Hand-over after visiting the robotics teaching and research lab.

They need a light six-axis cobot arm with a dexterous right hand. It will work beside students: pressing piano keys, picking up everyday objects and handing them over. We expect to sell 1,000 a year.

**Arm**
- Reach 610 mm from the shoulder axis to the tool face; payload 5 kg at the tool face, tool included.
- Whole set, with hand and table mount, under 10 kg, so one person can move it.
- Every arm joint reaches at least 150°/s. Travel is at least ±160° at base and forearm roll, ±115° at the bends and ±320° at tool roll.
- Repeatability ±0.1 mm at the tool face.
- If power fails while it stands still, the tool face may sink 20 mm at most.
- No cable outside the arm. Moves are recorded and replayed from the wrist.

**Hand**
- Each finger moves on its own; the thumb bends and also swings across the palm.
- Under 240 mm from tool face to longest fingertip, and under 95 mm across the palm without the thumb.
- It carries 2.5 kg lying in the upturned palm, centred 100 mm beyond the tool face.
- Four neighbouring fingertips meet keys at 23 mm pitch, which sink 10 mm under up to 1 N.

**Site**
- Dry indoor room, about six hours' use a day.
- It stands at the edge of a 25 mm table top that may not be drilled. Its foot may cover 140 by 280 mm. It must work over the table and beyond the edge.
- Supply is 24 V DC (20 to 30 V), 150 W on average. Their stop button has two separate contacts.
- Their other tools fit six M4 screws on a 49 mm circle and a four-pin M8 plug with 24 V and RS485.

We have a general machine, sheet-metal and assembly shop. Foundries, forges, moulders, extruders, spring makers, finishers, heat treaters and electronics assemblers are within reach.

# The design

**What the stretched arm asks of each joint**

The worst static pose is the arm held out level. I split the 610 mm into 256 mm from shoulder to elbow, 210 mm to the wrist bend and 144 mm to the tool face. At J2 the payload gives 5 × 9.81 × 0.61 = 30 N m. I estimate 3.8 kg of arm beyond J2, centred 0.33 m out, which adds 12 N m. So J2 holds 42 N m. The same sum gives about 22 N m at J3 and 8 N m at J5. J4 sees the same 8 N m when the wrist is bent square. J1 stands upright and only accelerates; J6 carries only what sits off its axis.

With the hand on, 2.5 kg in the palm and 0.54 kg of hand sit about 244 mm from J5: 3.04 × 9.81 × 0.244 = 7.3 N m, or 8 N m with the wrist's own weight. Both cases fit the same joint.

**Three joint sizes**

A planetary gear with 3 arcminutes of play would let the tool face wander 610 × 0.00087 = 0.5 mm, so I take strain-wave gears. One joint size throughout would be simpler. But the bought motor, gear and output bearing weigh 764 g in the 70 mm size and 242 g in the 50 mm size. Large joints at J4 to J6 would add 1.6 kg and take the set past 10 kg. So J1 and J2 are 70 mm across, J3 is 60 mm and J4 to J6 are 50 mm.

Taking 70% gear efficiency, motor torque times ratio gives:
- J1, J2: 0.9 × 100 × 0.7 = 63 N m, rated 60, peak 120.
- J3: 0.54 × 80 × 0.7 = 30 N m, peak 60.
- J4 to J6: 0.2 × 80 × 0.7 = 11 N m, rated 10, peak 20.

At 3,000 rpm the joints turn at 180°/s and 225°/s. A crossed-roller bearing at each output takes tilt as well as thrust, so each link hangs from one side of its joint. An 18-bit encoder on the output resolves 610 × 2π / 262,144 = 0.015 mm at the tool face.

**Holding still without power**

A 0.3 N m disc brake holds 24 N m through 80:1, which suits the wrist. At J2 it would hold 30 N m against a load of 42. There, and at J1 and J3, a solenoid pin drops into a four-toothed wheel instead. A rigid wheel would shock the gear if the pin fell in at speed, so the wheel is squeezed between two bronze plates and can slip. With 215 N, friction of 0.2, two faces and an 8.9 mm mean radius, it slips at 0.77 N m, or 77 N m at the joint. J3 has lighter springs and slips at about 37 N m. Four teeth let the rotor run up to 90° before it is caught. That is 0.9° at J2 and 1.1° at J3, together about 17 mm at the tool face. The clutches slip further as they stop the fall: with 30% lost in the gears, J2 by 0.9° × 29 / (77 − 29) = 0.54° and J3 by 0.8°, so about 27 mm in all. More teeth would shorten the run, but the pin takes about 2.4 ms to drop in, and at 3,000 rpm even four teeth leave it only 50°, or 2.8 ms. So J2's and J3's drives must short their motors when power fails, so that the rotors creep onto the pins. What keeps their transistors on without supply, and what current they bear at full speed, has to be worked out.

**Hollow links that fold past each other**

Two kinds of shell alternate. One ends in a closed barrel that holds the next bend joint. The other starts as a shallow cup on a joint's output and cranks back to the centre line. Scoops in their necks make room for the bend travel.

At 1,000 a year I choose gravity die castings in A356 with 3 mm walls. Sand cores form the bent insides, which neither a cutter nor a drawn steel core can reach. The thicker base column is straight inside and takes a steel core. Seats are milled afterwards. Eleven countersunk M2.5 screws hold each large seat: at J2's peak, 120 / (11 × 0.035) = 310 N each. A rubber ring stretched over them closes the holes. The upper arm is two castings on a turned sleeve, so the harness ties in both halves can be reached while it is assembled.

Joint housings are turned aluminium, 7075 where the gear's torque passes and 6061 around the motor. The rotor shafts are tempered steel. Three moulded ABS caps close the cups over their screws.

**Wires through turning joints**

External loops are ruled out, and slip rings would add contacts in every joint. I run loose wires through an 8 mm bore in each joint and let them twist. J1's free stretch, from drive board to output face, is 78 mm: 178° / 0.078 m = 2,280°/m, where the AWG20 wire bears 2,500. J4 has 61.5 mm and thinner AWG22: 2,890 against 3,000. J6 turns twice as far, so its wires get a coil inside the tool flange. The trunk has three wires a pole as far as J3, because thin wires bear more twist than one thick one.

Each joint has its own drive board. The controller sits in the foot and shares out 12 A, so the joints can't all give their ratings at once. The button's two contacts run in separate loops, and either one cuts the supply to the joints, blocks the drives and drops the brakes.

**Six drives inside a hand**

Four fingers, thumb bend and thumb swing need six drives. Tendons from the forearm would have to cross both the wrist bend and the tool roll. Instead, 10 mm lead-screw drives lie in the palm behind knuckles about 20 mm apart, and two worm motors move the thumb. All lock themselves, so a grip needs no current.

A drive pulls 70 N on a lever of about 6.4 mm. A crossed link curls the outer segment at nearly the same rate, so a straight finger's tip moves about 127 mm per radian. The tip force is 70 × 6.4 / 127 = 3.5 N, against 1 N for a key. Splaying the fingers by 1° and 3° opens the fingertips to 22 to 23 mm pitch.

The finger segments are investment castings with reamed pin holes. The palm frame, brackets and thumb fork are milled 7075. The covers are moulded PC-ABS, and rubber faces the fingertips and thumb. The thumb is one rigid bone, without a second joint.

**Standing on the table**

An 8 mm aluminium plate, 122 by 250 mm, takes the foot's four M5 screws, and two bought deep-throat G-clamps hold it. The hard case is reaching out beyond the edge. With a common 50 mm throat the clamps would then pull only 37 mm inside the plate's rim, and J2's 120 N m peak would ask 1.6 kN of each. A 75 mm throat takes them to the plate's middle, 61 mm inside either rim: 42 / 0.061 = 690 N, or 340 N each.

**Assembly and service**

Each joint is built and wired on the bench. From the base outward, I plug it in on a service loop, slide it into its shell, drive the radial screws, thread its harness through the next link and fit that link. Connector housings go on after threading. The tool flange follows, with its board, M8 socket and two buttons. The hand comes last: collar, plug, then hand. For service the joint beyond is slid out and unplugged, and the next link comes off; then a ring is peeled off, the screws come out and the joint slides out.

**Check against the brief**

- Reach: met, 610 mm.
- Payload: joint torques cover the worst pose, with 42 of 60 N m at J2, 22 of 30 at J3 and 8 of 10 at J4 and J5. The gears work above usual ratings for their sizes, so life at six hours a day is to be tested.
- Mass: met, 8.99 kg, with plate and clamps estimated.
- Speed: met only with nobody in reach and the 0.25 m/s limit lifted: 180°/s at the slowest joints at 24 V; a 20 V supply leaves them about 150°/s with nothing over for losses, so J1 and J2 need a faster winding, to be tested. Beside students it is missed: with arm and hand stretched out, the limit leaves J2 0.25 / (0.61 + 0.214) = 0.30 rad/s, or 17°/s. Whether 150°/s may wait until nobody is in reach is a question for the lab, still open.
- Travel: met, ±178° at J1 and J4, ±128° or more at the bends, ±360° at J6. I estimate only 1.4 mm of air at the ends of J3 and J5, to be checked on castings.
- Repeatability: to be tested.
- Sinking: missed as drawn, 17 mm by geometry and about 27 mm with slip as the pin catches, which is to be tested.
- Cables: met, none runs outside the links; the supply cable leaves at the foot. Twist life is to be tested, J4 having 4% in hand and J6's coil bending tightly near its ends.
- Recording and replay at the wrist: the two buttons are there; the software behind them is still to be written and tested.
- Finger and thumb movement: met, one drive for each.
- Hand size: met, 214 mm long and about 83 mm wide.
- Palm load: the joints carry it; the 1.6 mm palm cover is to be tested.
- Keys: met, 3.5 N against 1 N, with tips about 1 mm or less from the key centres. Sinking a key 10 mm takes 10 / 127 × 6.4 = 0.5 mm of the drive's 10 mm stroke.
- Everyday objects: not shown. What weight 3.5 N at each fingertip can lift and hand over must be calculated, then tried.
- Foot: met, 122 by 250 mm on an undrilled table, with the clamps' backs outside its edge. At J2's 120 N m peak each clamp sees 120 / (2 × 0.061) = 1.0 kN, over the table or beyond its edge. J1's equal peak twists the plate, with 120 / (2 × 0.092) = 650 N sideways at each clamp; at a friction of 0.2 that takes 3.3 kN of grip. A clamp that gives way drops the arm off the edge, so I need clamps rated for that or a lower torque limit at J1, and their grip is to be tested.
- Supply: 20 to 30 V accepted. The 12 A that the controller shares out is 288 W at 24 V, so it must also hold the average down; the 150 W average is to be tested.
- Stop button: both contacts are wired separately; to be tested.
- Beside students: not met. J2 alone can swing the tool face at 0.61 × π = 1.9 m/s and the folding links can crush a finger, yet nothing stops the arm on contact. As delivered, the controller must let no point of arm or hand exceed 0.25 m/s; only the teacher may lift that limit, with nobody in reach. Neither the limit nor its lock is in the model yet. Slow links still crush, so the controller must also limit torque and stop at a touch. What rise in the joints' currents shows a touch, and how far the arm then runs on, has to be worked out; contact forces are to be measured to ISO/TS 15066.
- Tool face: met, six M4 threads on a 49 mm circle and a four-pin M8 socket with 24 V and RS485.

Two limits remain. The fingers have no overload clutch, so the arm must not press a fingertip with more than about 8 N. The panel's ports are open, which suits a dry room only.

The model that follows still lacks the speed limit, the touch stop, the shorted motors, the faster winding for J1 and J2, the stronger clamps or lower torque limit for J1, the hold on average power and the recording software. Its release waits for all of these and their tests.

design.py (build123d, millimetres) builds the pieces and their assembly, and ends with product, the parts list, where each made piece names the folder of its shop programs. Its other words: bodies: what moves as one, the first standing still; joins: how the copies of a body hold; joints: a tree, each at 0 in the pose drawn; stops: copies that meet at the end of a range; loops: pins that close a linkage; couples: gears, screws, belts and cables; springs: their two ends; order: each copy with the way it comes from, and how far; show: about six seconds of the product at work; stands: false if it is held, hung or bolted down; mounted: what a wall, door or bench holds; yearly: how many are made in a year; spec: the ratings, loads, sizes and flows of such a product; drives: what moves each axis; tools: tool points with their payload; harnesses: wires and cables with their ends, holds and runs, cut to length. Part 1 of 4:

FILE: design.py
"""Six-axis ultra-light cobot, 610 mm reach and 5 kg payload, with a six-drive right hand, on its table plate."""

import functools
import math
from bisect import bisect
from collections import defaultdict
from itertools import accumulate
from types import SimpleNamespace as Sizes

from build123d import *


# ---------------------------------------------------------------- sizes

SHOULDER_HEIGHT, UPPER_ARM, FOREARM_LENGTH, WRIST_LENGTH = 240.5, 256, 210, 144
COLUMN_SEAM, SPLICE_SEAM, ELBOW_SEAM, WRIST_SEAM = 136, 150, 129, 111  # from the foot, J2, J3 and J5
POSE = {"J1": 0, "J2": 84.5, "J3": 80.5, "J4": 92, "J5": 86, "J6": 20}  # from the upright arm
TRAVEL = {"J1": 178, "J2": 130, "J3": 135, "J4": 178, "J5": 128, "J6": 360}

WALL = 3  # of the cast shells
SEAM = 0.5
FIT = 0.02  # comes off the radius of every pilot
CHAMFER = 0.4
CROWN = 1.5  # of a joint head's end face
RING_WIDTH, RING_SEAT, RING_PROUD, RING_TIGHT = 5, 0.8, 0.2, 0.3
LAP_DEPTH = 2  # the step that runs under a white band or the next shell's lip
SHELL_SCREW, SHELL_HEAD, SHELL_SUNK = 2.5, 4, 0.1  # radial, under the black rings; their cones carry a seat's torque without play, 310 N each at J2's peak
KEY_ANGLE, KEY_PLAY = 75, 0.3  # one dowel among them clocks each seat; it runs in a slot of the shell and stops short of its end, so the shoulder alone sets the height
RELIEF, LONG_SEAT = 0.5, 17  # a turning shell's gap to the output bearing; the seats that take the arm's bending at J1 and at the splice
TIE_BAR = 3.5  # cast across each neck, for the harness's tie
WEB, WIRE_SLOT, PLUG_WAY, CAP_RIM, CAP_THICK = 4, 6, 13, 1.5, 1.5  # in the spoon heads
GATE_FLAT = 0.6  # on a cap's rim, toward the neck: the gate's vestige stays inside the circle


def module(**sizes):
    """A joint module's sizes and the stations along its axis: z = 0 is the end of the shell that holds it, +z its output."""
    m = Sizes(**sizes)
    m.r, m.name = m.d / 2, str(m.d)
    m.front = m.lap + 7
    m.fixed_row = -m.lap - RING_WIDTH / 2
    m.moving_row = SEAM - m.fixed_row
    m.row = [side * a for side in (1, -1) for a in ((30, 60, 75, 105, 120, 150) if m.screws == 8 else (30, 90, 150)) if side * a != KEY_ANGLE]  # none points at a link's neck
    m.z_gear = -m.roller / 2
    m.z_spline = m.z_gear - m.gear
    m.z_motor = m.z_spline - m.spline
    m.z_ball = m.z_motor - m.floor
    m.z_seal = m.z_ball + 0.5
    m.z_hub = max(m.z_motor, m.z_seal + SEAL_W + 0.5)
    m.z_shoulder = m.z_ball - m.ball_w
    m.z_rear = m.z_shoulder - m.span
    m.z_stack = m.z_shoulder + m.overhang  # the motor is longer than the span between its bearings, and reaches over their hubs
    m.z_cap = m.z_rear - m.ball_w - 2
    m.z_board = m.z_cap - PILLAR
    return m


PILLAR, BOARD_THICK, BOARD_HOLE, PILLAR_HOLE = 13, 1.6, 7, 2.5  # the cable tube's bearing centres the board, not its screws
TUBE_D, TUBE_BORE, TUBE_JOURNAL, FLANGE_TIGHT, ENCODER_TIGHT = 10, 8, 9.8, 0.04, 0.02  # both ends are turned, and pressed into the output flange and the output encoder's ring
TUBE_BEARING = Sizes(bore=10, d=15, w=3, z=-9.8, seat=16.6)  # a 6700, behind that ring
SHAFT_BORE, JOURNAL, ROTOR_SEAT, ROTOR_COLLAR, LEAD_IN = 11.5, 15, 17, 19, 0.7
HUB_SEAT, HUB_FLATS, HUB_LENGTH, TAIL_PITCH = 14.5, 13.5, 3.8, 0.5
FLATS_PLAY = 0.2  # comes off the shaft's width; the round seat centres the wave generator, and retaining compound fills the room at its flats
SPLINE_PIN_ANGLE = 15
END_TURNS = 2.5  # the coils' height over the stator's stack
ROTOR = Sizes(rim=4, web=5, hub=22, clear=0.4)  # rim: the magnets with their yoke; clear: its least gap to a bearing's hub
OUTPUT_PILOT, SEAL_D, TUBE_SEAL_D, SEAL_W = 14, 21, 14, 3
JOURNAL_OVER, SEAL_OVER, LIP_UNDER = 0.01, 0.2, 0.4  # on the diameter: m5 in the bearings, a seal in its H7 seat, its lip on the journal
BEARING_PLAY = 0.02  # G7, for retaining compound: the rotor's front bearing is bonded in, and takes the wave generator's thrust both ways; the rear one floats
O_RING_GROOVE = (6.2, -0.75, 0.75)  # for a 12.2 x 1 O-ring
FLATS_Z, NUT_Z, TAIL_Z, TUBE_Z = 1, -5.6, -8, -8.5  # from the end cap: the start of the shaft's flats, the motor ring's threaded hub, the ends of shaft and tube
DISH_Z, TRACK_Z, READ_GAP = -8.4, -10.7, 0.4  # the motor ring's back, and the magnet tracks
READ_HEADS = {"Motor read head": (16.6, 120, 3), "Output read head": (11.2, 180, 5)}  # the track's radius, the angle on the board, the head's width
BRAKE_ANGLE, BRAKE_HEIGHT, BRAKE_ROOT, BRAKE_TIP, BRAKE_STROKE, BRAKE_PIN = 135, 4, 10.8, 12.5, 2.5, 4  # the released pin clears the teeth by 0.8
BRAKE_FLANK, BRAKE_FILLET = 20, 0.3  # the teeth are undercut, so a flank lies along the pin's side and can't cam it out
BRAKE_SPRING = Sizes(wire=0.2, outer=2.4, coils=8, free=9, fitted=5, seat=24)
SOLENOID_SCREWS = [(18, 7.5), (18, -7.5)]
CLUTCH_Z, CLUTCH_R, CLUTCH_THICK, WHEEL_THICK = -2.2, 10.5, 0.8, 1.8
# A clutch's disc springs lie in series and work on the flat top of their curve. With its stack 0.4 thin or thick, J1 and J2 slip at 70 to 80 N m and J3 at 32 to 40:
# over their rated torques, and under their peaks when the load drives the gear back
DISC_SPRINGS = 5
DISC_FITTED = (FLATS_Z - CLUTCH_Z) / DISC_SPRINGS
STRONG_DISC, LIGHT_DISC = Sizes(piece="Disc spring", thick=0.45, free=1.05, newtons=215), Sizes(piece="Light disc spring", thick=0.4, free=0.95, newtons=130)
DISC_BRAKE_R, DISC_BRAKE_THICK, DISC_BRAKE_SUNK, DISC_FLOAT = 17.5, 10, 2, 0.8
LARGE = module(d=70, shell=41, lap=4.5, ratio=100, screws=8, roller=8, race=52, gear=10, spline=8, pitch=50.8, pilot=55, floor=2.5,
               bolt=3, bolt_length=28, bolt_circle=63, hub_screw=4, hub_circle=44, cup_screw=4, cup_circle=25, cup_pin=3, row_pin=(4, 10), spline_pin=(4, 12),
               stator=60, air_gap=43, stack=18, span=17, overhang=0, ball="6802", ball_d=24, ball_w=5, board="large", board_r=28.5, pillar=(24, 60), lead_r=23.5,
               pin_brake=True, disc=STRONG_DISC, size=20, watts=264, torque=0.9, rated=60, peak=120, speed=180)
MEDIUM = module(d=60, shell=34, lap=3.5, ratio=80, screws=8, roller=7, race=45, gear=9, spline=6.5, pitch=43.2, pilot=48, floor=1,
                bolt=2.5, bolt_length=25, bolt_circle=54, hub_screw=3, hub_circle=36, cup_screw=3, cup_circle=22, cup_pin=3, row_pin=(3, 6), spline_pin=(3, 10),
                stator=50, air_gap=36, stack=16, span=15, overhang=0, ball="6802", ball_d=24, ball_w=5, board="large", board_r=28.5, pillar=(24, 60), lead_r=22,
                pin_brake=True, disc=LIGHT_DISC, size=17, watts=137, torque=0.54, rated=30, peak=60, speed=225)
SMALL = module(d=50, shell=28.5, lap=3, ratio=80, screws=6, roller=6, race=36, gear=7, spline=5, pitch=35.6, pilot=39, floor=4.5,
               bolt=2.5, bolt_length=20, bolt_circle=44, hub_screw=2.5, hub_circle=29, cup_screw=2.5, cup_circle=19, cup_pin=2, row_pin=(3, 6), spline_pin=None,
               stator=40, air_gap=29, stack=10, span=9, overhang=1.5, ball="6702", ball_d=21, ball_w=4, board="small", board_r=24, pillar=(21.7, 50), lead_r=18.3,
               pin_brake=False, size=14, watts=63, torque=0.2, rated=10, peak=20, speed=225)


def link(head, tube, seam, spoon=False, depth=None, taper=50, **sizes):
    """A link shell about its bend joint: the head lies along x and opens toward -x, the tube runs down -z to its seam.
    back: the head's closed end; edge: its radius; waist: the neck's half width; taper: the length over which the tube narrows to it, which
    starts behind the drive board; lean: from where, to where and how far the neck leans out;
    throat, ledge, slope: the scoop that clears the next link; brow: the scoop's edge; blend: between neck and head;
    tie: x, z and slant of the horn that the harness is tied to."""
    s = Sizes(head=head, tube=tube, seam=seam, spoon=spoon, taper=taper, **sizes)
    s.length = seam - tube.lap - RING_WIDTH
    s.mouth = s.ring + SEAM if spoon else RING_WIDTH - s.ring
    s.head_seat = Plane((s.ring + head.lap, 0, 0), (0, 0, -1), (1, 0, 0)).location if spoon else Plane((-s.ring - head.lap, 0, 0), (0, 0, -1), (-1, 0, 0)).location
    s.tube_seat = Plane((0, 0, -seam), (1, 0, 0), (0, 0, -1)).location
    s.tie = Pos(s.tie[0], 0, s.tie[1]) * Rot(0, s.tie[2], 0)
    s.tube_depth = -tube.z_motor if spoon else depth or tube.front - SEAM
    s.top = s.back - s.ring - head.lap
    s.opening = head.hub_circle / 2 + head.hub_screw + 0.5
    return s


LINKS = {
    "Shoulder housing": link(LARGE, LARGE, SHOULDER_HEIGHT - COLUMN_SEAM - SEAM, depth=LONG_SEAT, ring=10, back=65, edge=16, waist=28, waist_at=55, lean=(86, 8, 60), throat=6, ledge=69, slope=0.22, brow=18, blend=14, tie=(42, -46, 25)),
    "Upper arm root": link(LARGE, MEDIUM, SPLICE_SEAM, True, ring=10, back=38, edge=14, waist=28, waist_at=45, lean=(90, 20, 35), throat=13.5, ledge=58, slope=0.35, brow=16, blend=6, tie=(20, -80, 10)),
    "Upper arm end": link(MEDIUM, MEDIUM, UPPER_ARM - SPLICE_SEAM - SEAM, depth=LONG_SEAT, ring=10, back=60.5, edge=13, waist=25, waist_at=47, lean=(92, 8, 55), throat=0, ledge=60, slope=0.4, brow=21, blend=10, tie=(36, -46, 15)),
    "Elbow housing": link(MEDIUM, SMALL, ELBOW_SEAM, True, ring=10, back=37, edge=13, waist=24.5, waist_at=42, taper=30, lean=(76, 15, 35), throat=13.5, ledge=50, slope=0.55, brow=10, blend=6, tie=(20, -57, 15)),
    "Forearm housing": link(SMALL, SMALL, FOREARM_LENGTH - ELBOW_SEAM - SEAM, ring=8, back=53, edge=12, waist=22, waist_at=40, lean=(72, 4, 49), throat=4, ledge=55, slope=0.45, brow=13, blend=11, tie=(28, -34, 40)),
    "Wrist housing": link(SMALL, SMALL, WRIST_SEAM, True, ring=8, back=31, edge=9, waist=25, waist_at=25, taper=29, lean=(70, 15, 29.5), throat=12, ledge=41, slope=0.15, brow=13, blend=5, tie=(18, -44, 5)),
}
CAPS = {"Shoulder cap": "Upper arm root", "Elbow cap": "Elbow housing", "Wrist cap": "Wrist housing"}

PLATE_WIDTH, PLATE_LENGTH, PLATE_THICK, PLATE_CORNER = 122, 250, 8, 10
CLAMP_X, CLAMP_Y, CLAMP_THICK, TABLE_THICK = 0, 92, 11, 25  # the clamps press on the plate's middle, and so hold alike over the table and beyond its edge
TABLE_TOP = TABLE_THICK + 32  # over the ends of the clamp screws
FOOT_R, FOOT_RIM, FOOT_CIRCLE, FOOT_RECESS = 53.5, 9, 96, 4.5
FLARE = [(53.2, FOOT_RIM), (50, 22), (46, 42), (42.6, 75), (LARGE.shell, COLUMN_SEAM - LARGE.lap - RING_WIDTH)]
BASE_BORE, COVER_R, COVER_THICK, COVER_SEAT, COVER_CIRCLE = 40, 49, 2.5, 2.8, 89
PANEL_X, PANEL_Z, PANEL_WIDTH, PANEL_HEIGHT, PANEL_THICK = -51, 36, 42, 66, 3
WINDOW = (35, 52, 5.5)  # behind the panel
SOCKETS = {"Power socket": (8.5, 3.5), "IO socket": (-8.5, 3.5), "Power switch": (8.5, 18.5), "Antenna socket": (-8.5, 18.5)}
PORTS = {"network": (5, -12.8, 16.8, 14.4), "USB": (-10.7, -18.3, 10.8, 7)}
BASE_BOARD_X, BASE_BOARD_R, TONGUE = -5, 27.5, 15.5
BASE_POSTS = [(-14, 21), (-14, -21), (18, 0)]
LOW_POST, HIGH_POST = 12, 15
RESISTOR_SCREW, RESISTOR_LEADS, RESISTOR_THICK = (-3, 4), 15.7, 5.5  # the braking resistor on the bottom cover

FLANGE_LENGTH = WRIST_LENGTH - WRIST_SEAM - SEAM
FLANGE_ROOM, FLANGE_FLOOR, FLANGE_BORE, FLANGE_RECESS, TOOL_SPACER = 40, 4, 20, 2, 5
TOOL_SOCKET = Sizes(thread=10, pitch=0.75, mouth=1)
CLIP = Sizes(bore=2.4, thick=1, width=4, reach=4.5)
CLIP_RISE = CLIP.bore / 2 + CLIP.thick
TOOL_CIRCLE = 49
BUTTON_Z, BUTTON_ANGLES, BUTTON_SEAT, BUTTON_HEIGHT, BUTTON_D, BUTTON_FOOT = -11, (28, 148), 27, 12, 15, 18.5
COLLAR_R, COLLAR_LENGTH, COLLAR_FLOOR, COLLAR_BORE, COLLAR_ROW = 28.2, 32.5, 18, 50, 26

# The hand: x runs from the flange to the fingertips, y toward the thumb, z out of its back
CUFF_R, CUFF_X, PLUG_END, HAND_WALL = 27.5, 34.3, 41, 1.6
PALM = [  # x, little-finger side, thumb side, palm, back, fullness
    (CUFF_X, CUFF_R, CUFF_R, CUFF_R, CUFF_R, 2), (51, 34, 34, 31, 25.5, 2.45), (76, 39, 41, 27, 24, 2.7), (102, 41, 42, 18, 22.5, 3), (135, 39, 40, 11, 14, 3.2)]
FINGERS = {  # knuckle, splay, size, bend as drawn
    "index": Sizes(at=(129, 30, 4), splay=3, size="long", bend=5),
    "middle": Sizes(at=(133, 10, 7.5), splay=1, size="long", bend=4),
    "ring": Sizes(at=(129, -10, 7.5), splay=-1, size="long", bend=12),
    "little": Sizes(at=(122, -30, 4), splay=-3, size="short", bend=5),
}
PHALANGES = {"long": (37, 44), "short": (29, 36)}
FINGER_TRAVEL, FINGER_HALF, CHANNEL_HALF, KNUCKLE_BALL, KNUCKLE_RISE = 70, 6, 3.5, 5.8, 7
LUG, LINK_Y, LINK_THICK, LINK_EYE, LINK_BAR = (-3.3, 1.9), 2.1, 1.2, 2.1, 2.5
COUPLER, PALM_PIN_ANGLE, TIP_PIN_ANGLE = 4.2, 45, -63
CRANK, CRANK_ANGLE, PUSH_LENGTH, ROD_Z = 7.5, -55, 10, -6.8
DRIVE_D, DRIVE_LENGTH, DRIVE_NOSE, BRACKET_TOP, BRACKET_SCREWS = 10, 38, -25, 2, [(-15, 3.5), (-15, -3.5)]
FRAME_Z, FRAME_THICK, FRAME_STEP, POST_X = 6, 2.5, 3.5, 104
FRAME_ROOT, KEEL_Z, KEEL_WIDTH, KEEL_FILLET, BEAM_X, BEAM_WIDTH = 10, -3.5, 6, 2, 98, 5
HAND_BOARD, HAND_POSTS = (73, 0, 46, 44), [(54, 18), (54, -18), (92, -18.5)]
THUMB_AT, THUMB_REACH, THUMB_DROP, THUMB_SPREAD, THUMB_SWING, THUMB_BEND = (76, 12, -16), 23, 18, 56, (-8, 62), 40
SWIVEL_R, SWIVEL_HALF, SWIVEL_GAP, THUMB_FORK, THUMB_LEG = 9.5, 8, 5.4, 12.2, 6.5
WORM_CENTRES, WORM_HEAD_R, WORM_HEAD, THUMB_HEX, SWING_SCREW = 6.5, 7, 10.4, 4, (6.8, 6)
HEX_PLAY = 0.15  # of the swivel's hexagons over drawn bar and a bought shaft; a set screw takes it up at the pin, and retaining compound at the shaft
WORM_TAIL, SWING_REACH, BEND_REACH = 4, 30, 36  # the worm motors' ends, from their wheels' axes

COARSE = {1.6: 0.35, 2: 0.4, 2.5: 0.45, 3: 0.5, 4: 0.7, 5: 0.8}
UP, DOWN = (0, 0, 1), (0, 0, -1)


# ---------------------------------------------------------------- features

def point(place, *at):
    return tuple(round(v, 4) for v in (place * Pos(*at)).position)


def way(place, *along):
    return tuple(round(v, 6) for v in (place * Pos(*along)).position - place.position)


def polar(r, angle):
    return r * math.cos(math.radians(angle)), r * math.sin(math.radians(angle))


def circle_of(d, count, start=0.0):
    """Places on a bolt circle; start counts in steps."""
    return [polar(d / 2, (k + start) * 360 / count) for k in range(count)]


def chamfered(outline):
    """An outline (r, z) whose corners with a third number are chamfered by it."""
    out = []
    for before, corner, after in zip(outline[-1:] + outline, outline, outline[1:] + outline[:1]):
        for other in (before, after) if len(corner) > 2 else ():
            out.append(tuple(c + (o - c) * corner[2] / math.dist(corner[:2], other[:2]) for c, o in zip(corner[:2], other)))
        if len(corner) == 2:
            out.append(corner)
    return out


def turned(outline):
    with BuildPart() as part:
        with BuildSketch(Plane.XZ):
            Polygon(*chamfered(outline), align=None)
        revolve(axis=Axis.Z)
    return part.part


def ring(inner, outer, z0, z1):
    return turned([(inner, z0), (outer, z0), (outer, z1), (inner, z1)])


def hole(at, along, d, depth, **more):
    """more: countersink, ream, or angle=180 for a flat floor."""
    return dict(at=tuple(at), along=tuple(along), d=d, depth=depth, **more)


def tapped(at, along, size, depth, pitch=None):
    return hole(at, along, round((size - (pitch or COARSE[size])) * 20) / 20, depth + 3 * (pitch or COARSE[size]), tap=size, tap_depth=depth, **({"pitch": pitch} if pitch else {}))


def reamed(at, along, d, depth):
    return hole(at, along, round(d - 0.2, 1), depth, ream=d)


def radial(r, z, angle):
    return (*polar(r, angle), z), (*polar(-1, angle), 0)


def moved(place, holes):
    return [dict(h, at=point(place, *h["at"]), along=way(place, *h["along"])) for h in holes]


def drilled(holes):
    """What the drills, taps and reamers take away."""
    tools = []
    for h in holes:
        r, depth = h.get("ream", h["d"]) / 2, h["depth"]
        tip = 0 if h.get("angle") == 180 else 0.6 * r
        mouth = [(r, 0)]
        if "tap" in h:
            mouth = [(h["tap"] / 2, 0), (h["tap"] / 2, h["tap_depth"]), (r, h["tap_depth"])]
        if "countersink" in h:
            mouth = [(h["countersink"] / 2, 0), (r, h["countersink"] / 2 - r)]
        tools.append(Plane(h["at"], z_dir=h["along"]) * turned([(0, 0), *mouth, (r, depth), (0, depth + tip)]))
    return tools


def across(sketch, y0, y1):
    """A side view (x, z) extruded from y0 to y1."""
    with BuildPart() as part:
        extrude(Plane.XZ.offset(-y1) * sketch, y1 - y0, dir=(0, -1, 0))
    return part.part


def peg_holes(plug, mouth, facing):
    """The holes for the locating pegs of a side-entry socket."""
    family, pins = plug.split()
    behind, apart, d = {"MR30": (3.2, 13, 1), "Nano-Fit": (3.2, 2.5 * (int(pins[-1]) - 1), 1.7), "RJ45": (10.9, 11.4, 3.25)}[family]
    with BuildSketch() as sketch:
        with Locations(Pos(*mouth) * Rot(0, 0, facing) * Pos(-behind, 0)), GridLocations(0, apart, 1, 2):
            Circle(d / 2)
    return sketch.sketch


def wire_holes(row):
    with BuildSketch() as sketch:
        with Locations(Pos(*row.at) * Rot(0, 0, row.turn)), GridLocations(row.pitch, 0, row.count, 1):
            Circle(row.hole / 2)
    return sketch.sketch


def flatted(z0, z1, play=0.0):
    """The rotor shaft's hub seat with its two flats."""
    with BuildPart() as part:
        with BuildSketch(Plane.XY.offset(z0)):
            Circle(HUB_SEAT / 2 + play)
            Rectangle(HUB_FLATS + 2 * play, 2 * HUB_SEAT, mode=Mode.INTERSECT)
        extrude(amount=z1 - z0)
    return part.part


# ---------------------------------------------------------------- sculpted skins

def eased(v, a, b):
    t = min(max((v - a) / (b - a), 0), 1)
    return t * t * (3 - 2 * t)


def blended(a, b, reach):
    """The distance to two bodies that are joined by a fillet."""
    h = max(1 - abs(a - b) / (1.5 * reach + 1e-9), 0)
    return min(a, b) - h ** 3 * reach / 4


def between(rows, x):
    """The row at x, on a smooth curve through the rows."""
    k = min(max(bisect([r[0] for r in rows], x) - 1, 0), len(rows) - 2)
    before, a, b, after = rows[max(k - 1, 0)], rows[k], rows[k + 1], rows[min(k + 2, len(rows) - 1)]
    h = b[0] - a[0]
    t = min((x - a[0]) / h, 1)
    return [q + (r - q) * t * t * (3 - 2 * t) + h * t * (1 - t) * ((1 - t) * (r - p) / (b[0] - before[0]) - t * (s - q) / (after[0] - a[0]))
            for p, q, r, s in zip(before[1:], a[1:], b[1:], after[1:])]


def spaced(points, count):
    run = [0, *accumulate(math.dist(a, b) for a, b in zip(points, points[1:]))]
    spots = [(min(bisect(run, d := run[-1] * k / count), len(run) - 1), d) for k in range(count + 1)]
    return [[a + (b - a) * (d - run[i - 1]) / (run[i] - run[i - 1]) for a, b in zip(points[i - 1], points[i])] for i, d in spots]


def reached(skin, start, along):
    """Where a line from inside meets the skin."""
    for _ in range(80):
        gap = -skin(*start)
        start = [p + 0.9 * gap * a for p, a in zip(start, along)]
        if abs(gap) < 0.02:
            break
    return start


def under(skin, at, depth=0.0):
    """The nearest point that lies so deep under the skin."""
    x, y, z = at
    gap = skin(x, y, z)
    slope = [(skin(*p) - gap) / 0.001 for p in ((x + 0.001, y, z), (x, y + 0.001, z), (x, y, z + 0.001))]
    steep = math.hypot(*slope)
    return tuple(p - s / steep * (gap / steep + depth) for p, s in zip(at, slope))


def faired(skin, lines, passes):
    """Evens out lines that run side by side all round a skin."""
    for _ in range(passes):
        lines = [[b[0], *(under(skin, [sum(v) / 5 for v in zip(a[k], c[k], *b[k - 1:k + 2])]) for k in range(1, len(b) - 1)), b[-1]]
                 for a, b, c in zip(lines[-1:] + lines, lines, lines[1:] + lines[:1])]
    return lines


def lofted(lines):
    """A solid lofted all round through lines that run from one flat end to the other; the rails lie closer at the loft's seam, to keep it fair."""
    count, closer = len(lines), [0.1, 0.35, 0.75, 1.3, 2.05]
    hoops = [Edge.make_spline([Vector(*p) for p in hoop[2:] + hoop[:2]], periodic=True, parameters=list(range(count + 1))).geom_adaptor() for hoop in zip(*lines)]
    rails = [Wire([Edge.make_spline([Vector(hoop.Value(t)) for hoop in hoops], parameters=list(range(len(hoops))))])
             for t in [0, *closer, *range(3, count - 2), *(count - t for t in closer[::-1])]]
    side = Shell.make_loft(rails + rails[:1]).face()
    return Solid(Shell([side, *(Face(Wire([e])) for e in side.edges() if e.is_closed)]))


def limb(rows, along=16, around=24):
    """A solid along x through rows (x, y0, y1, z0, z1, fullness)."""
    cuts = []
    for k in range(along + 1):
        x = rows[0][0] + (rows[-1][0] - rows[0][0]) * math.sin(1.45 * k / along) / math.sin(1.45)
        y0, y1, z0, z1, n = between(rows, x)
        rim = [(c, s, (abs(c) ** n + abs(s) ** n) ** (-1 / n)) for c, s in circle_of(2, around)]
        cuts.append([(x, (y0 + y1 + (y1 - y0) * c * f) / 2, (z0 + z1 + (z1 - z0) * s * f) / 2) for c, s, f in rim])
    return lofted(list(zip(*cuts)))


def link_skin(s, x, y, z):
    """How far a point lies outside a link: a round-edged head, and a leaning, waisted neck with a scoop, blended together."""
    r = math.hypot(y, z)
    u, v = r - s.head.shell + s.edge, x - s.back + s.edge + CROWN * (r / s.head.shell) ** 2
    head = math.hypot(max(u, 0), max(v, 0)) + min(max(u, v), 0) - s.edge
    lean = (s.lean[2] - s.tube.shell) * eased(-z, *s.lean[:2])
    wide = s.tube.shell + (s.waist - s.tube.shell) * eased(-z, min(s.length, s.waist_at + s.taper), s.waist_at)
    out = (x - 0.9 * lean) / (s.tube.shell + 0.1 * lean)
    full = 2 + 0.8 * eased(-z, s.lean[0], 20) * eased(out, -0.5, 0.5)
    neck = ((abs(out) ** full + abs(y / wide) ** full) ** (1 / full) - 1) * wide
    scoop = blended(s.throat - x, (z + s.ledge - s.slope * x) / math.hypot(1, s.slope), 14) + 0.035 * math.hypot(y, 1)
    neck = -blended(-neck, -scoop, s.brow * eased(z, -s.length - 6, -s.length + 10))
    neck = -blended(-neck, 4 - z, 14)
    return blended(head, neck, s.blend * eased(x, s.mouth - 2, s.mouth + s.blend + 3))


@functools.cache
def link_lines(name, around=28, along=44):
    """Lines from the tube's rim to the head's mouth, through cuts that rise up the neck and then fan round the throat."""
    s = LINKS[name]
    skin, pivot, middle, cuts = functools.partial(link_skin, s), -s.head.shell - 2, -s.mouth, []
    for z, tilt in [(-s.length + (s.length + pivot) * k / 60, 0) for k in range(60)] + [(pivot, 2 * k) for k in range(46)]:
        cx, cz = polar(1, tilt)
        rim = [reached(skin, (s.mouth + middle * cx, 0, z + middle * cz), (-c * cx, n, -c * cz)) for c, n in circle_of(2, 64)[:33]]
        middle = sum((p[0] - s.mouth) * cx + (p[2] - z) * cz for p in (rim[0], rim[-1])) / 2
        cuts.append(spaced(rim, around))
    half = [spaced(line, along) for line in zip(*cuts)]
    return faired(skin, half + [[(x, -y, z) for x, y, z in line] for line in half[-2:0:-1]], 40)


def link_body(name, depth=0.0):
    s, lines = LINKS[name], link_lines(name)
    skin, tube, head = functools.partial(link_skin, s), s.tube.shell - depth, s.head.shell - depth
    return lofted([[(-c * tube, n * tube, -s.length), *(under(skin, p, depth) for p in line[1:-1]), (s.mouth, n * head, -c * head)]
                   for line, (c, n) in zip(lines, circle_of(2, len(lines)))])


# ---------------------------------------------------------------- link shells

def shell_end(m):
    """The outside of a shell's end: the lap, then the black ring's rebate."""
    lap, rebate = m.shell - LAP_DEPTH, m.shell - RING_SEAT
    return [(0, 0), (lap, 0), (lap, -m.lap), (rebate, -m.lap), (rebate, -m.lap - RING_WIDTH), (0, -m.lap - RING_WIDTH)]


def seat_land(moving):
    return 1.5 if moving else 0.7


def shell_seat(m, depth, moving=False):
    """The bore that takes a module or an output flange, with its lead-in and shoulder. On a flange, its mouth stands clear of the output bearing's fixed ring."""
    mouth = [(m.r + RELIEF, 0), (m.r + RELIEF, m.z_gear + SEAM), (m.r, m.z_gear)] if moving else [(m.r + CHAMFER, 0), (m.r, -CHAMFER)]
    return [(0, 0), *mouth, (m.r, -depth), (m.r - seat_land(moving), -depth), (m.r - seat_land(moving), -depth - 2.5), (0, -depth - 2.5)]


def shell_holes(m, moving=False):
    """A turning shell faces the other way, so its angles run the other way round."""
    return [hole(*radial(m.shell - RING_SEAT, m.fixed_row, -a if moving else a), SHELL_SCREW + 0.2, m.shell - m.r, countersink=SHELL_HEAD + 2 * SHELL_SUNK) for a in m.row]


def key_slot(m, moving=False):
    """Angle, width and depth of the dowel's slot in a shell's end."""
    return -KEY_ANGLE if moving else KEY_ANGLE, m.row_pin[0] + 2 * FIT, m.row_pin[0] / 2 + KEY_PLAY - m.fixed_row


def slotted(m, moving=False):
    """What the slot takes away."""
    angle, width, depth = key_slot(m, moving)
    with BuildPart() as part:
        with PolarLocations(m.shell - 4, 1, angle):
            Box(7.5, width, 2 * depth)
    return part.part


def spoon_cup(m):
    """The bore of a spoon head: a lip over the barrel's lap, room for the output bearing, and the output flange's seat."""
    lip, start = m.shell - LAP_DEPTH + 0.4, SEAM - m.lap
    return [(0, start), (lip, start), (lip, SEAM), (m.r + RELIEF, SEAM), (m.r + RELIEF, m.front - 5), (m.r, m.front - 4.5), (m.r, m.front), (0, m.front)]


def head_height(s, r):
    """The height of a spoon head's outer face, r from its axis."""
    over = max(r - s.head.shell + s.edge, 0)
    return s.top - CROWN * (r / s.head.shell) ** 2 - s.edge + math.sqrt(s.edge ** 2 - over ** 2)


def cap_floor(s):
    return round(head_height(s, s.opening + CAP_RIM) - CAP_THICK, 1)


def spoon_pocket(s):
    floor, rim = s.head.front + WEB, s.opening + CAP_RIM
    return [(0, floor), (s.opening, floor), (s.opening, cap_floor(s)), (rim, cap_floor(s)), (rim, s.top + 2), (0, s.top + 2)]


def cap_screws(m):
    return [(0, side * (m.hub_circle / 2 - m.hub_screw - 2.5)) for side in (1, -1)]


def dowel_place(m):
    return -m.hub_circle / 2 + m.hub_screw + 2.5, 0


def web_holes(m):
    return [*(hole((x, y, m.front), UP, m.hub_screw + 0.3, WEB + 1) for x, y in circle_of(m.hub_circle, m.screws, 0.5)),
            *(tapped((x, y, m.front), UP, 2, WEB + 1) for x, y in cap_screws(m)),
            reamed((*dowel_place(m), m.front), UP, 3.02, WEB + 1)]


def wire_slot(s, over=0.0):
    """The harness's way through a spoon's web, from the cable tube to the neck. Beyond the screws it widens, so that the plugs pass from the cup into the neck."""
    with BuildSketch() as sketch:
        SlotCenterPoint((20, 0), (0, 0), WIRE_SLOT + over)
        Circle((TUBE_D + over) / 2)
        with Locations((s.opening + 16, 0)):
            RectangleRounded(28 + over, PLUG_WAY + over, 2.5)
    return sketch.sketch


def link_seats(s):
    """Each bored end: its place, size and depth, and whether it takes a flange."""
    return [(s.tube_seat, s.tube, s.tube_depth, not s.spoon)] + ([] if s.spoon else [(s.head_seat, s.head, -s.head.z_motor, False)])


def link_room(name):
    """The cored inside of a link, less its seat bosses, its tie bar and a spoon's web"""
    s = LINKS[name]
    with BuildPart() as web:
        add(ring(0, s.head.shell - 1, -10, s.top))
        with BuildSketch(Plane.XY.offset(s.head.front)):
            add(wire_slot(s))
        extrude(amount=s.top, mode=Mode.SUBTRACT)
    bosses = [place * ring(0, m.shell + 1, -depth - 2.5, 0) for place, m, depth, _ in link_seats(s)]
    with BuildPart() as horn:
        add(turned([(0, -4.5), (1.5, -4.5), (1.5, 2), (1.9, 2.5), (1.9, 4.5, 0.6), (0, 4.5)]))
        with Locations((0, 0, -4.5)):
            Cylinder(TIE_BAR / 2, 2 * s.head.shell, rotation=(90, 0, 0))
    tie_bar = s.tie * Rot(180 * s.spoon, 0, 0) * horn.part
    return link_body(name, WALL) - [*bosses, tie_bar, *[s.head_seat * web.part] * s.spoon]


def make_link(name):
    s = LINKS[name]
    bores = [place * turned(shell_seat(*bore)) for place, *bore in link_seats(s)]
    if s.spoon:
        bores += [s.head_seat * tool for tool in (turned(spoon_cup(s.head)), turned(spoon_pocket(s)), *drilled(web_holes(s.head)))]
    with BuildPart() as part:
        add(link_body(name))
        add([place * machined(shell_end(m), shell_holes(m, moving), slotted(m, moving)) for place, m, _, moving in link_seats(s)], clean=False)
        add([link_room(name), *bores], mode=Mode.SUBTRACT)
    return part.part


def cap_holes(s):
    return [hole((x, y, s.top), DOWN, 2.3, 14, countersink=5.5) for x, y in cap_screws(s.head)]


def make_cap(name):
    """Closes a spoon head over its screws and wires"""
    s = LINKS[CAPS[name]]
    rim, floor, web = s.opening + CAP_RIM - 0.2, cap_floor(s), s.head.front + WEB
    with BuildPart() as part:
        with BuildSketch(Plane.XZ):
            with BuildLine():
                TangentArc((0, s.top), (rim - 0.1, floor + CAP_THICK), tangent=(1, 0))
                Polyline((rim - 0.1, floor + CAP_THICK), (rim, floor), (rim - 3, floor))
                TangentArc((0, s.top - CAP_THICK - 0.2), (rim - 3, floor), tangent=(1, 0))
                Line((0, s.top - CAP_THICK - 0.2), (0, s.top))
            make_face()
        revolve(axis=Axis.Z)
        split(bisect_by=Plane((rim - GATE_FLAT, 0, floor), z_dir=(CAP_THICK, 0, 0.1)), keep=Keep.BOTTOM)
        with Locations(*cap_screws(s.head)):
            add(turned([(0, web), (2.5, web), (2.8, s.top - 1.2), (0, s.top - 1.2)]))
        add(drilled(cap_holes(s)), mode=Mode.SUBTRACT)
    return part.part


def make_black_ring(m):
    """As moulded: it is stretched by about 1% into its rebate, whose walls keep it in place."""
    inner, outer = m.shell - RING_SEAT - RING_TIGHT, m.shell + RING_PROUD
    return turned([(inner, -RING_WIDTH / 2), (outer, -RING_WIDTH / 2, 0.3), (outer, RING_WIDTH / 2, 0.3), (inner, RING_WIDTH / 2)])


def band_outline(m):
    """Bonded on the fixed shell's lap; it stands clear of the turning one."""
    inner, end = m.shell - LAP_DEPTH + 0.05, m.lap + SEAM - 0.3
    return [(inner, -m.lap), (m.shell, -m.lap), (m.shell - 0.15, end), (inner + 0.42, end), (inner + 0.3, 0), (inner + 0.1, 0)]


def make_band(m):
    return turned(band_outline(m))


def row_pin_foot(m):
    """The dowel ends below the lap, so a module slides out under its white band."""
    return m.shell - LAP_DEPTH - 0.1 - m.row_pin[1]


def row_holes(m, z, tap_depth=6.1):
    return [*(tapped(*radial(m.r, z, a), SHELL_SCREW, tap_depth) for a in m.row),
            reamed(*radial(m.r, z, KEY_ANGLE), m.row_pin[0] - 0.02, m.r - row_pin_foot(m) + 0.5)]


def splice_outline(m=MEDIUM):
    return [(m.r - 5, m.z_motor, 1), (m.r - FIT, m.z_motor, 0.3), (m.r - FIT, LONG_SEAT + SEAM, 0.3), (m.r - 5, LONG_SEAT + SEAM, 1)]


def splice_holes(m=MEDIUM):
    """The two halves' necks lie on opposite sides."""
    return row_holes(m, m.fixed_row) + moved(Rot(0, 0, 180), row_holes(m, m.moving_row))


def machined(outline, holes, *slots):
    with BuildPart() as part:
        add(turned(outline))
        add([*drilled(holes), *slots], mode=Mode.SUBTRACT)
    return part.part


def make_splice_sleeve():
    """Joins the two halves of the upper arm"""
    return machined(splice_outline(), splice_holes())


# ---------------------------------------------------------------- joint modules

def bolt_places(m):
    return circle_of(m.bolt_circle, m.screws)


def end_cap_screws(m):
    return [polar(m.r - 3, 15 + 90 * k) for k in range(4)]


def pillar_places(m):
    return [polar(m.pillar[0], a) for a in (m.pillar[1], 180, -m.pillar[1])]


def brake_screws(m):
    return [point(Rot(0, 0, BRAKE_ANGLE), x, y, 0)[:2] for x, y in SOLENOID_SCREWS] if m.pin_brake else circle_of(43.4, 3, 0.75)


def through_end_cap(m):
    """The screws and pillars that stand over the motor housing's wall have their threads there."""
    return end_cap_screws(m) + [at for at in pillar_places(m) + brake_screws(m) if math.hypot(*at) > m.stator / 2]


def brake_lead(m):
    return point(Rot(0, 0, BRAKE_ANGLE), 23.5, 7.5, 0)[:2] if m.pin_brake else polar(20, 155)


def output_flange_outline(m, skirt=False):
    """J1's flange has a skirt, which reaches up into the shoulder."""
    pilot, end, face, bore = OUTPUT_PILOT / 2 - FIT, m.z_gear - 2, m.roller / 2, (TUBE_JOURNAL - FLANGE_TIGHT) / 2
    root, z0, z1 = O_RING_GROOVE
    groove = [(pilot, z0), (root, z0), (root, z1), (pilot, z1)]
    rim = [(m.r - FIT, LONG_SEAT + SEAM, 0.3), (m.r - 4, LONG_SEAT + SEAM, 0.3), (m.r - 4, m.front, 1)] if skirt else [(m.r - FIT, m.front, 0.3)]
    return [(bore, end, 0.3), (pilot, end, CHAMFER), *groove, (pilot, face), (m.race / 2 - 0.5, face), (m.race / 2 - 0.5, face + 0.5), (m.r - FIT, face + 0.5),
            *rim, (TUBE_BORE / 2, m.front, 2), (TUBE_BORE / 2, m.front - 4), (bore, m.front - 4)]


def output_flange_holes(m):
    top = lambda xy: ((*xy, m.front), DOWN)
    return [*(hole(*top(p), m.hub_screw + 0.3, 8) for p in circle_of(m.hub_circle, 2 * m.screws)),
            *(hole(*top(p), SOCKET_HEAD[m.hub_screw] + 0.3, m.hub_screw + 0.2, angle=180) for p in circle_of(m.hub_circle, m.screws)),
            reamed(*top(dowel_place(m)), 2.98, 8.5)]


def output_flange_row(m, skirt):
    """Only the roll joints' flanges are screwed and pinned round their rims."""
    return row_holes(m, m.moving_row) if skirt or m is SMALL else []


def make_output_flange(m, skirt=False):
    return machined(output_flange_outline(m, skirt), output_flange_holes(m) + output_flange_row(m, skirt))


def gear_housing_outline(m):
    return [(m.pilot / 2, m.z_spline, 0.3), (m.r - FIT, m.z_spline, 0.3), (m.r - FIT, m.z_gear, 0.3), (m.pilot / 2, m.z_gear, 0.3)]


def bolt_holes(m, z, depth):
    return [hole((x, y, z), DOWN, m.bolt + 0.2, depth) for x, y in bolt_places(m)]


def spline_pins(m):
    """The pilot centres the circular spline, and its bolts hold 96, 56 and 34 N m by friction. In the two larger sizes a diamond pin between the bolts
    takes the rest of the peak torque: its lands bear along the bolt circle, and it is free toward the pilot."""
    return [polar(m.bolt_circle / 2, SPLINE_PIN_ANGLE)] if m.spline_pin else []


def gear_housing_holes(m):
    dowels = [reamed((x, y, m.z_spline), UP, m.spline_pin[0] - 0.02, m.spline_pin[1] / 2 + 0.5) for x, y in spline_pins(m)]
    return bolt_holes(m, m.z_gear, m.gear + 0.5) + dowels + row_holes(m, m.fixed_row, m.r - m.pilot / 2 + 1)


def make_gear_housing(m):
    return machined(gear_housing_outline(m), gear_housing_holes(m))


def seal_nose(m):
    """In the larger modules the lip seal stands in a nose, inside the wave generator: its radius, or 0."""
    return SEAL_D / 2 + 1.5 if m.z_seal + SEAL_W > m.z_motor else 0


def motor_housing_outline(m):
    end, mouth, seat = m.z_cap + 2, m.z_seal + SEAL_W, (m.ball_d + BEARING_PLAY) / 2
    front = [(seal_nose(m), m.z_motor), (seal_nose(m), mouth)] if seal_nose(m) else [(m.pilot / 2, m.z_motor, 0.3), (m.pilot / 2, mouth)]
    return [(m.stator / 2, end, 0.3), (m.r - 1, end, 0.3), (m.r - 1, m.z_motor), *front, (SEAL_D / 2, mouth, CHAMFER),
            (SEAL_D / 2, m.z_seal), (9.5, m.z_seal), (9.5, m.z_ball), (seat, m.z_ball), (seat, m.z_shoulder, 0.3), (m.stator / 2, m.z_shoulder)]


def winding_pocket(m):
    """Inner and outer radius, mouth and floor of the groove that takes the stator's front end turns."""
    return m.ball_d / 2 + 1.5, m.stator / 2 - 1, m.z_stack, m.z_stack + END_TURNS + 0.5


def stack_pocket(m):
    """The same for the end of the stator's seat, where it reaches over the front bearing's hub."""
    return m.ball_d / 2 + 1.5, m.stator / 2, m.z_shoulder, m.z_stack


def pilot_recess(m):
    """The same for the groove round the nose, which centres the circular spline."""
    return m.ball_d / 2 + 2, m.pilot / 2, m.z_motor, m.z_motor - 1


def motor_housing_holes(m):
    """The bolts' threads end short of the stator's seat."""
    return [*(dict(tapped((x, y, m.z_motor), DOWN, m.bolt, 5.9), depth=6.8) for x, y in bolt_places(m)), *(tapped((x, y, m.z_cap + 2), UP, 2, 5.2) for x, y in through_end_cap(m))]


def make_motor_housing(m):
    with BuildPart() as part:
        add(turned(motor_housing_outline(m)))
        add([ring(*winding_pocket(m)), ring(*pilot_recess(m))], mode=Mode.SUBTRACT)
        if m.overhang:
            add(ring(*stack_pocket(m)), mode=Mode.SUBTRACT)
        add(drilled(motor_housing_holes(m)), mode=Mode.SUBTRACT)
    return part.part


def end_cap_thick(m):
    return 3 if m.pin_brake else DISC_BRAKE_SUNK + 1.5


def end_cap_outline(m):
    z, hub, pilot, top = m.z_cap, m.ball_d / 2 + 1.5, m.stator / 2 - FIT, m.z_cap + end_cap_thick(m)
    return [(m.ball_d / 2 - 1, z), (m.r - 1, z, 0.3), (m.r - 1, z + 2), (pilot, z + 2), (pilot, top, 0.3), (hub, top), (hub, m.z_rear), (m.ball_d / 2, m.z_rear, 0.3),
            (m.ball_d / 2, z + 1.5), (m.ball_d / 2 - 1, z + 1.5)]


def end_cap_holes(m):
    return [*(hole((x, y, m.z_cap), UP, 2.2, 3) for x, y in through_end_cap(m)),
            *(tapped((x, y, m.z_cap), UP, 2, 4) for x, y in pillar_places(m) + brake_screws(m) if (x, y) not in through_end_cap(m))]


def lead_slot(m):
    """The motor leads' notch in the end cap's rim."""
    with BuildSketch() as sketch:
        with Locations((m.lead_r + 8, 0)):
            RectangleRounded(20, 7, 1.6)
    return sketch.sketch


def brake_recess(m):
    """Inner and outer radius, mouth and floor of the groove that centres a disc brake."""
    return m.ball_d / 2 + 1.5, DISC_BRAKE_R, m.z_cap, m.z_cap + DISC_BRAKE_SUNK


def make_end_cap(m):
    """Carries the rear bearing, and on its back the brake and the board's pillars."""
    with BuildPart() as part:
        add(machined(end_cap_outline(m), end_cap_holes(m)))
        extrude(Pos(0, 0, m.z_cap) * lead_slot(m), end_cap_thick(m), mode=Mode.SUBTRACT)
        if not m.pin_brake:
            add(ring(*brake_recess(m)), mode=Mode.SUBTRACT)
    return part.part


def shaft_seats(m):
    """The two flatted hub seats: the wave generator's, and the brake's, which ends in a thread for the motor encoder's ring."""
    return (m.z_hub, m.z_hub + HUB_LENGTH), (m.z_cap + TAIL_Z, m.z_cap + FLATS_Z)


def rotor_shaft_outline(m):
    (front, nose), (tail, rear) = shaft_seats(m)
    hub, journal, seat, shoulder = HUB_SEAT / 2 - FIT, (JOURNAL + JOURNAL_OVER) / 2, ROTOR_SEAT / 2 - FIT, m.z_shoulder
    collar = [(seat, m.z_rear + 0.5), (ROTOR_COLLAR / 2, m.z_rear + 0.5), (ROTOR_COLLAR / 2, m.z_rear + 2), (seat, m.z_rear + 2)]
    return [(SHAFT_BORE / 2, tail), (hub, tail, 0.3), (hub, rear), (journal, rear + LEAD_IN), (journal, m.z_rear), (seat, m.z_rear), *collar, (seat, shoulder, 0.3), (journal, shoulder),
            (journal, front - LEAD_IN), (hub, front), (hub, nose, 0.3), (SHAFT_BORE / 2, nose)]


def make_rotor_shaft(m):
    with BuildPart() as part:
        add(turned(rotor_shaft_outline(m)))
        for z0, z1 in shaft_seats(m):
            with Locations(*[(side * ((HUB_FLATS - FLATS_PLAY) / 2 + 1), 0, (z0 + z1) / 2) for side in (1, -1)]):
                Box(2, HUB_SEAT, z1 - z0, mode=Mode.SUBTRACT)
    return part.part


def make_brake_wheel():
    """Its ground bore turns on the shaft, between two keyed plates that the disc springs press: it slips at 65 N on the pin (40 N in J3), and so stops a moving arm."""
    with BuildPart() as part:
        with BuildSketch() as star:
            Circle(BRAKE_ROOT)
            with PolarLocations(BRAKE_PIN / 2 / math.sin(math.radians(BRAKE_FLANK)), 4):
                Polygon((0, 0), polar(BRAKE_TIP, -BRAKE_FLANK), polar(BRAKE_TIP, BRAKE_FLANK), align=None)
            Circle(BRAKE_TIP, mode=Mode.INTERSECT)
            fillet(star.vertices().filter_by(lambda v: math.hypot(v.X, v.Y) < BRAKE_ROOT + BRAKE_FILLET), BRAKE_FILLET)
            Circle(HUB_SEAT / 2, mode=Mode.SUBTRACT)
        extrude(amount=WHEEL_THICK)
    return part.part


def make_clutch_plate():
    with BuildPart() as part:
        add(ring(0, CLUTCH_R, 0, CLUTCH_THICK))
        add(flatted(0, CLUTCH_THICK, 0.05), mode=Mode.SUBTRACT)
    return part.part


def clutch_spacer_outline():
    """From the rear bearing's inner ring to the first disc spring."""
    bore = JOURNAL / 2 + 0.03
    return [(bore, FLATS_Z), (8.8, FLATS_Z), (8.8, 2), (bore, 2)]


def make_clutch_spacer():
    return turned(clutch_spacer_outline())


def make_brake_spring():
    return ring(BRAKE_SPRING.outer / 2 - BRAKE_SPRING.wire, BRAKE_SPRING.outer / 2, 0, BRAKE_SPRING.fitted)


def tube_ends(m):
    return m.z_cap + TUBE_Z, m.front - 4


def cable_tube_outline(m):
    """Its rear end takes the output encoder's ring, and leads the tube into its seal."""
    (start, end), journal, flange = tube_ends(m), TUBE_JOURNAL / 2, m.z_gear - 2
    return [(TUBE_BORE / 2, start), (journal, start, 0.3), (journal, start + 4.5), (TUBE_D / 2, start + 5), (TUBE_D / 2, flange - 1), (journal, flange - 0.5), (journal, end, 0.3), (TUBE_BORE / 2, end)]


def make_cable_tube(m):
    return turned(cable_tube_outline(m))


def bearing_seat_outline():
    bore, outer, mouth = TUBE_BEARING.d / 2, TUBE_BEARING.seat / 2, TRACK_Z - READ_GAP
    return [(bore, -PILLAR), (outer, -PILLAR), (outer, mouth), (bore, mouth, 0.3)]


def make_bearing_seat():
    """Placed and reflowed on the drive board with the read heads, so that the output ring runs true to its head however the output bearing tilts."""
    return turned(bearing_seat_outline())


def make_drive_board(m):
    """Its parts face away from the motor, so the board's y is the module's -y. The motor's and the brake's leads come to their plugs through notches in its rim."""
    s = DRIVE_SOCKETS[m.board]
    with BuildPart() as part:
        with BuildSketch():
            Circle(m.board_r)
            Circle(BOARD_HOLE / 2, mode=Mode.SUBTRACT)
            with Locations(*pillar_places(m)):
                Circle(PILLAR_HOLE / 2, mode=Mode.SUBTRACT)
            for r, angle, width in s.notches:
                SlotCenterPoint(polar(m.board_r, angle), polar(r, angle), width, mode=Mode.SUBTRACT)
            add([wire_holes(s.power_out), wire_holes(s.signal_out), peg_holes(*s.power_in), peg_holes(*s.motor)], mode=Mode.SUBTRACT)
        extrude(amount=BOARD_THICK)
    return part.part


# Bought parts of the modules

def inner_ring_holes(m):
    """Blind, so that no grease gets past the O-ring."""
    depth = m.roller - 1.4
    blind = lambda at, along, size: hole(at, along, size - COARSE[size], depth + 0.4, tap=size, tap_depth=depth, angle=180)
    return [*(blind((x, y, -m.z_gear), DOWN, m.hub_screw) for x, y in circle_of(m.hub_circle, 2 * m.screws)),
            *(blind((x, y, m.z_gear), UP, m.cup_screw) for x, y in circle_of(m.cup_circle, m.screws))]


def cup_boss(m):
    return m.cup_circle / 2 + m.cup_screw


def cup_pins(m):
    """Dowels between the flexspline's screws carry its torque."""
    return circle_of(m.cup_circle, m.screws // 2, 0.25)

def make_roller_inner(m):
    """A rim on its back centres the flexspline's boss."""
    z, rim = m.z_gear, cup_boss(m) + 0.01
    return machined([(OUTPUT_PILOT / 2, z), (rim, z), (rim, z - 1, 0.3), (rim + 1.5, z - 1), (rim + 1.5, z), (m.race / 2 - FIT, z), (m.race / 2 - FIT, -z), (OUTPUT_PILOT / 2, -z, 0.6)],
                    inner_ring_holes(m) + [hole((x, y, z), UP, m.cup_pin - 0.02, 4, angle=180) for x, y in cup_pins(m)])


def make_roller_outer(m):
    z, pilot = m.z_gear, m.pilot / 2 - FIT
    heads = [hole((x, y, -z), DOWN, SOCKET_HEAD[m.bolt] + 0.3, m.bolt + 0.1, angle=180) for x, y in bolt_places(m)]
    return machined([(m.race / 2, z - 1), (pilot, z - 1), (pilot, z), (m.r - FIT, z), (m.r - FIT, -z, 0.3), (m.race / 2, -z)], bolt_holes(m, -z, m.roller + 1) + heads)


def make_circular_spline(m):
    z0, z1, pilot, teeth = m.z_motor, m.z_spline, m.pilot / 2 - FIT, m.pitch / 2 + 0.05
    return machined([(teeth, z0 - 0.8), (pilot, z0 - 0.8), (pilot, z0), (m.r - FIT, z0), (m.r - FIT, z1), (pilot, z1), (pilot, z1 + 0.8), (teeth, z1 + 0.8)],
                    bolt_holes(m, z1, m.spline + 1) + [hole((x, y, z1), DOWN, m.spline_pin[0], m.spline + 1) for x, y in spline_pins(m)])


def make_flexspline(m):
    z, r, boss, bore = m.z_gear, m.pitch / 2, cup_boss(m), OUTPUT_PILOT / 2 + 0.2
    return machined([(bore, z - 2), (r - 0.5, z - 2), (r - 0.5, m.z_motor), (r, m.z_motor), (r, z - 1.5), (boss, z - 1.5), (boss, z), (bore, z)],
                    [*(hole((x, y, z), DOWN, m.cup_screw + 0.2, 3) for x, y in circle_of(m.cup_circle, m.screws)), *(hole((x, y, z), DOWN, m.cup_pin + 0.01, 3) for x, y in cup_pins(m))])


def tube_seal_z(m):
    return m.z_hub + HUB_LENGTH + 0.3


def make_wave_generator(m):
    """Its hub carries the seal that runs on the cable tube."""
    r, seal = m.pitch / 2 - 0.55, tube_seal_z(m)
    with BuildPart() as part:
        add([ring(0, r, m.z_motor, m.z_spline), ring(0, 9, m.z_hub, seal + SEAL_W)])
        add([ring(r - 3.5, r - 1, z - 0.8, z + 0.8) for z in (m.z_motor, m.z_spline)], mode=Mode.SUBTRACT)
        add([ring(0, seal_nose(m) + gap, m.z_motor - 1, min(z, m.z_hub)) for gap, z in ((0.5, m.z_hub), (2.8, m.z_motor + 0.8))], mode=Mode.SUBTRACT)
        add([flatted(m.z_hub, seal), ring(0, TUBE_SEAL_D / 2, seal, seal + SEAL_W)], mode=Mode.SUBTRACT)
    return part.part


def make_stator(m):
    inner, outer, z0, z1 = m.air_gap / 2 + 0.25, m.stator / 2 - FIT, m.z_stack - m.stack, m.z_stack
    with BuildPart() as part:
        add(ring(inner, outer, z0, z1))
        add(turned([(r, z, 0.6) for r, z in ((inner + 0.3, z0 - END_TURNS), (outer - 1.4, z0 - END_TURNS), (outer - 1.4, z1 + END_TURNS), (inner + 0.3, z1 + END_TURNS))]))
    return part.part


def make_magnet_rotor(m):
    """A rim of magnets on a web and a shorter hub, whose recess stops on the shaft's collar."""
    back, outer, recess = m.z_stack - m.stack, m.air_gap / 2 - 0.25, ROTOR_COLLAR / 2 + 0.1
    rim, hub, z0, z1 = max(outer - ROTOR.rim, m.ball_d / 2 + 1.5 + ROTOR.clear), ROTOR.hub / 2, m.z_rear + 1.5, m.z_shoulder - 0.5
    return turned([(recess, z0), (rim, z0), (rim, back), (outer, back), (outer, m.z_stack), (rim, m.z_stack), (rim, z0 + ROTOR.web), (hub, z0 + ROTOR.web), (hub, z1),
                   (ROTOR_SEAT / 2, z1), (ROTOR_SEAT / 2, m.z_rear + 2), (recess, m.z_rear + 2)])


def make_ball_bearing(m, outer):
    split = JOURNAL / 2 + 0.16 * (m.ball_d - JOURNAL)
    return ring(split + FIT, m.ball_d / 2, 0, m.ball_w) if outer else ring(JOURNAL / 2, split, 0, m.ball_w)


def make_tube_bearing(outer):
    b = TUBE_BEARING
    split = b.bore / 2 + 0.8
    return ring(split + FIT, b.d / 2, b.z - b.w, b.z) if outer else ring(b.bore / 2, split, b.z - b.w, b.z)


def make_wave_washer(m):
    """Preloads the rotor's bearings; drawn flat at its fitted height"""
    return ring(m.ball_d / 2 - 1.5, m.ball_d / 2 - 0.2, 0, 0.5)


def make_lip_seal(shaft, bore):
    lip, seat = (shaft - LIP_UNDER) / 2, (bore + SEAL_OVER) / 2
    return turned([(lip + 0.6, 0), (seat, 0), (seat, SEAL_W), (seat - 0.9, SEAL_W), (seat - 0.9, 1), (lip + 1.2, 1), (lip + 0.7, 2.6), (lip, 2.6), (lip, 2)])


def make_grommet(bundle):
    """Grips the bus in the middle of a drive board, on the joint's axis: no twist reaches the solder joints, and the wires stay off the turning tube's mouth."""
    neck, rim, top = BOARD_HOLE / 2 + 0.1, BOARD_HOLE / 2 + 0.9, BOARD_THICK + 0.6
    return turned([(bundle / 2, -0.6, 0.4), (rim, -0.6), (rim, 0), (neck, 0), (neck, BOARD_THICK), (rim, BOARD_THICK), (rim, top), (bundle / 2, top, 0.4)])


def make_o_ring():
    with BuildPart() as part:
        Torus(6.6, 0.5)
    return part.part


def make_solenoid():
    """Lies on the end cap; the released pin just shows at the mouth of its guide."""
    with BuildPart() as part:
        with Locations((BRAKE_ROOT + BRAKE_STROKE + 0.1, 0, 0)):
            Box(15, 10, 2 * BRAKE_HEIGHT, align=(Align.MIN, Align.CENTER, Align.MAX))
        with Locations((20.5, 0, -0.75)):
            Box(11, 20, 1.5)
        add(ALONG_X * Pos(BRAKE_HEIGHT, 0) * ring(0, BRAKE_PIN / 2 + 0.03, BRAKE_TIP, BRAKE_SPRING.seat), mode=Mode.SUBTRACT)
        add(drilled([hole((x, y, 0), DOWN, 2.2, 2) for x, y in SOLENOID_SCREWS]), mode=Mode.SUBTRACT)
    return part.part


def make_brake_pin():
    tip, end, pocket = BRAKE_ROOT + BRAKE_STROKE, BRAKE_SPRING.seat, BRAKE_SPRING.outer / 2 + 0.1
    return turned([(0, tip), (BRAKE_PIN / 2, tip, 0.2), (BRAKE_PIN / 2, end), (pocket, end), (pocket, end - BRAKE_SPRING.fitted), (0, end - BRAKE_SPRING.fitted)])


def make_disc_spring(disc):
    """As fitted, with its inner edge on z = 0."""
    bore, cone = HUB_SEAT / 2 + 0.05, DISC_FITTED - disc.thick
    return turned([(bore, 0), (bore + 0.6, 0), (CLUTCH_R, cone), (CLUTCH_R, DISC_FITTED), (CLUTCH_R - 0.6, DISC_FITTED), (bore, disc.thick)])


def make_disc_brake():
    """Magnet, armature and counter plate, with the disc's slot between the last two."""
    r, back = DISC_BRAKE_R - FIT, DISC_BRAKE_SUNK - DISC_BRAKE_THICK
    with BuildPart() as part:
        add(turned([(12.2, DISC_BRAKE_SUNK), (r, DISC_BRAKE_SUNK, 0.4), (r, back), (10.6, back), (10.6, back + 1), (16.2, back + 1), (16.2, back + 2.7), (10.6, back + 2.7), (10.6, -0.3), (12.2, -0.3)]))
        with BuildSketch():
            for x, y in [*brake_screws(SMALL), brake_lead(SMALL)]:
                SlotCenterPoint((0.87 * x, 0.87 * y), (x, y), 4.4)
            with Locations(*brake_screws(SMALL)):
                Circle(1.1, mode=Mode.SUBTRACT)
        extrude(amount=-1.5)
    return part.part


def make_brake_disc():
    """Its hub slides on the shaft's flats and stands clear of the end cap and the motor ring, so the disc finds its own place between armature and counter plate."""
    back, hub = DISC_BRAKE_SUNK - DISC_BRAKE_THICK, NUT_Z + DISC_FLOAT
    with BuildPart() as part:
        add(turned([(0, -DISC_FLOAT), (10.2, -DISC_FLOAT), (10.2, back + 2.6), (15.8, back + 2.6), (15.8, back + 1.1), (9, back + 1.1), (9, hub), (0, hub)]))
        add(flatted(hub, 0), mode=Mode.SUBTRACT)
    return part.part


def make_motor_encoder_ring():
    """A steel dish that a pin spanner screws onto the shaft until it meets its end. Its rim screens the output ring's tracks from its own."""
    lip, floor = TAIL_Z - 0.5, DISH_Z - 0.6
    return machined([(HUB_SEAT / 2, NUT_Z), (HUB_SEAT / 2, TAIL_Z), (6, TAIL_Z), (6, lip), (8.8, lip), (9.3, floor), (14.9, floor), (14.9, TRACK_Z), (17.7, TRACK_Z), (17.7, DISH_Z),
                     (9.5, DISH_Z), (8.7, DISH_Z + 0.8), (8.7, NUT_Z)], [hole((x, y, floor), UP, 2, 1) for x, y in circle_of(24, 2)])
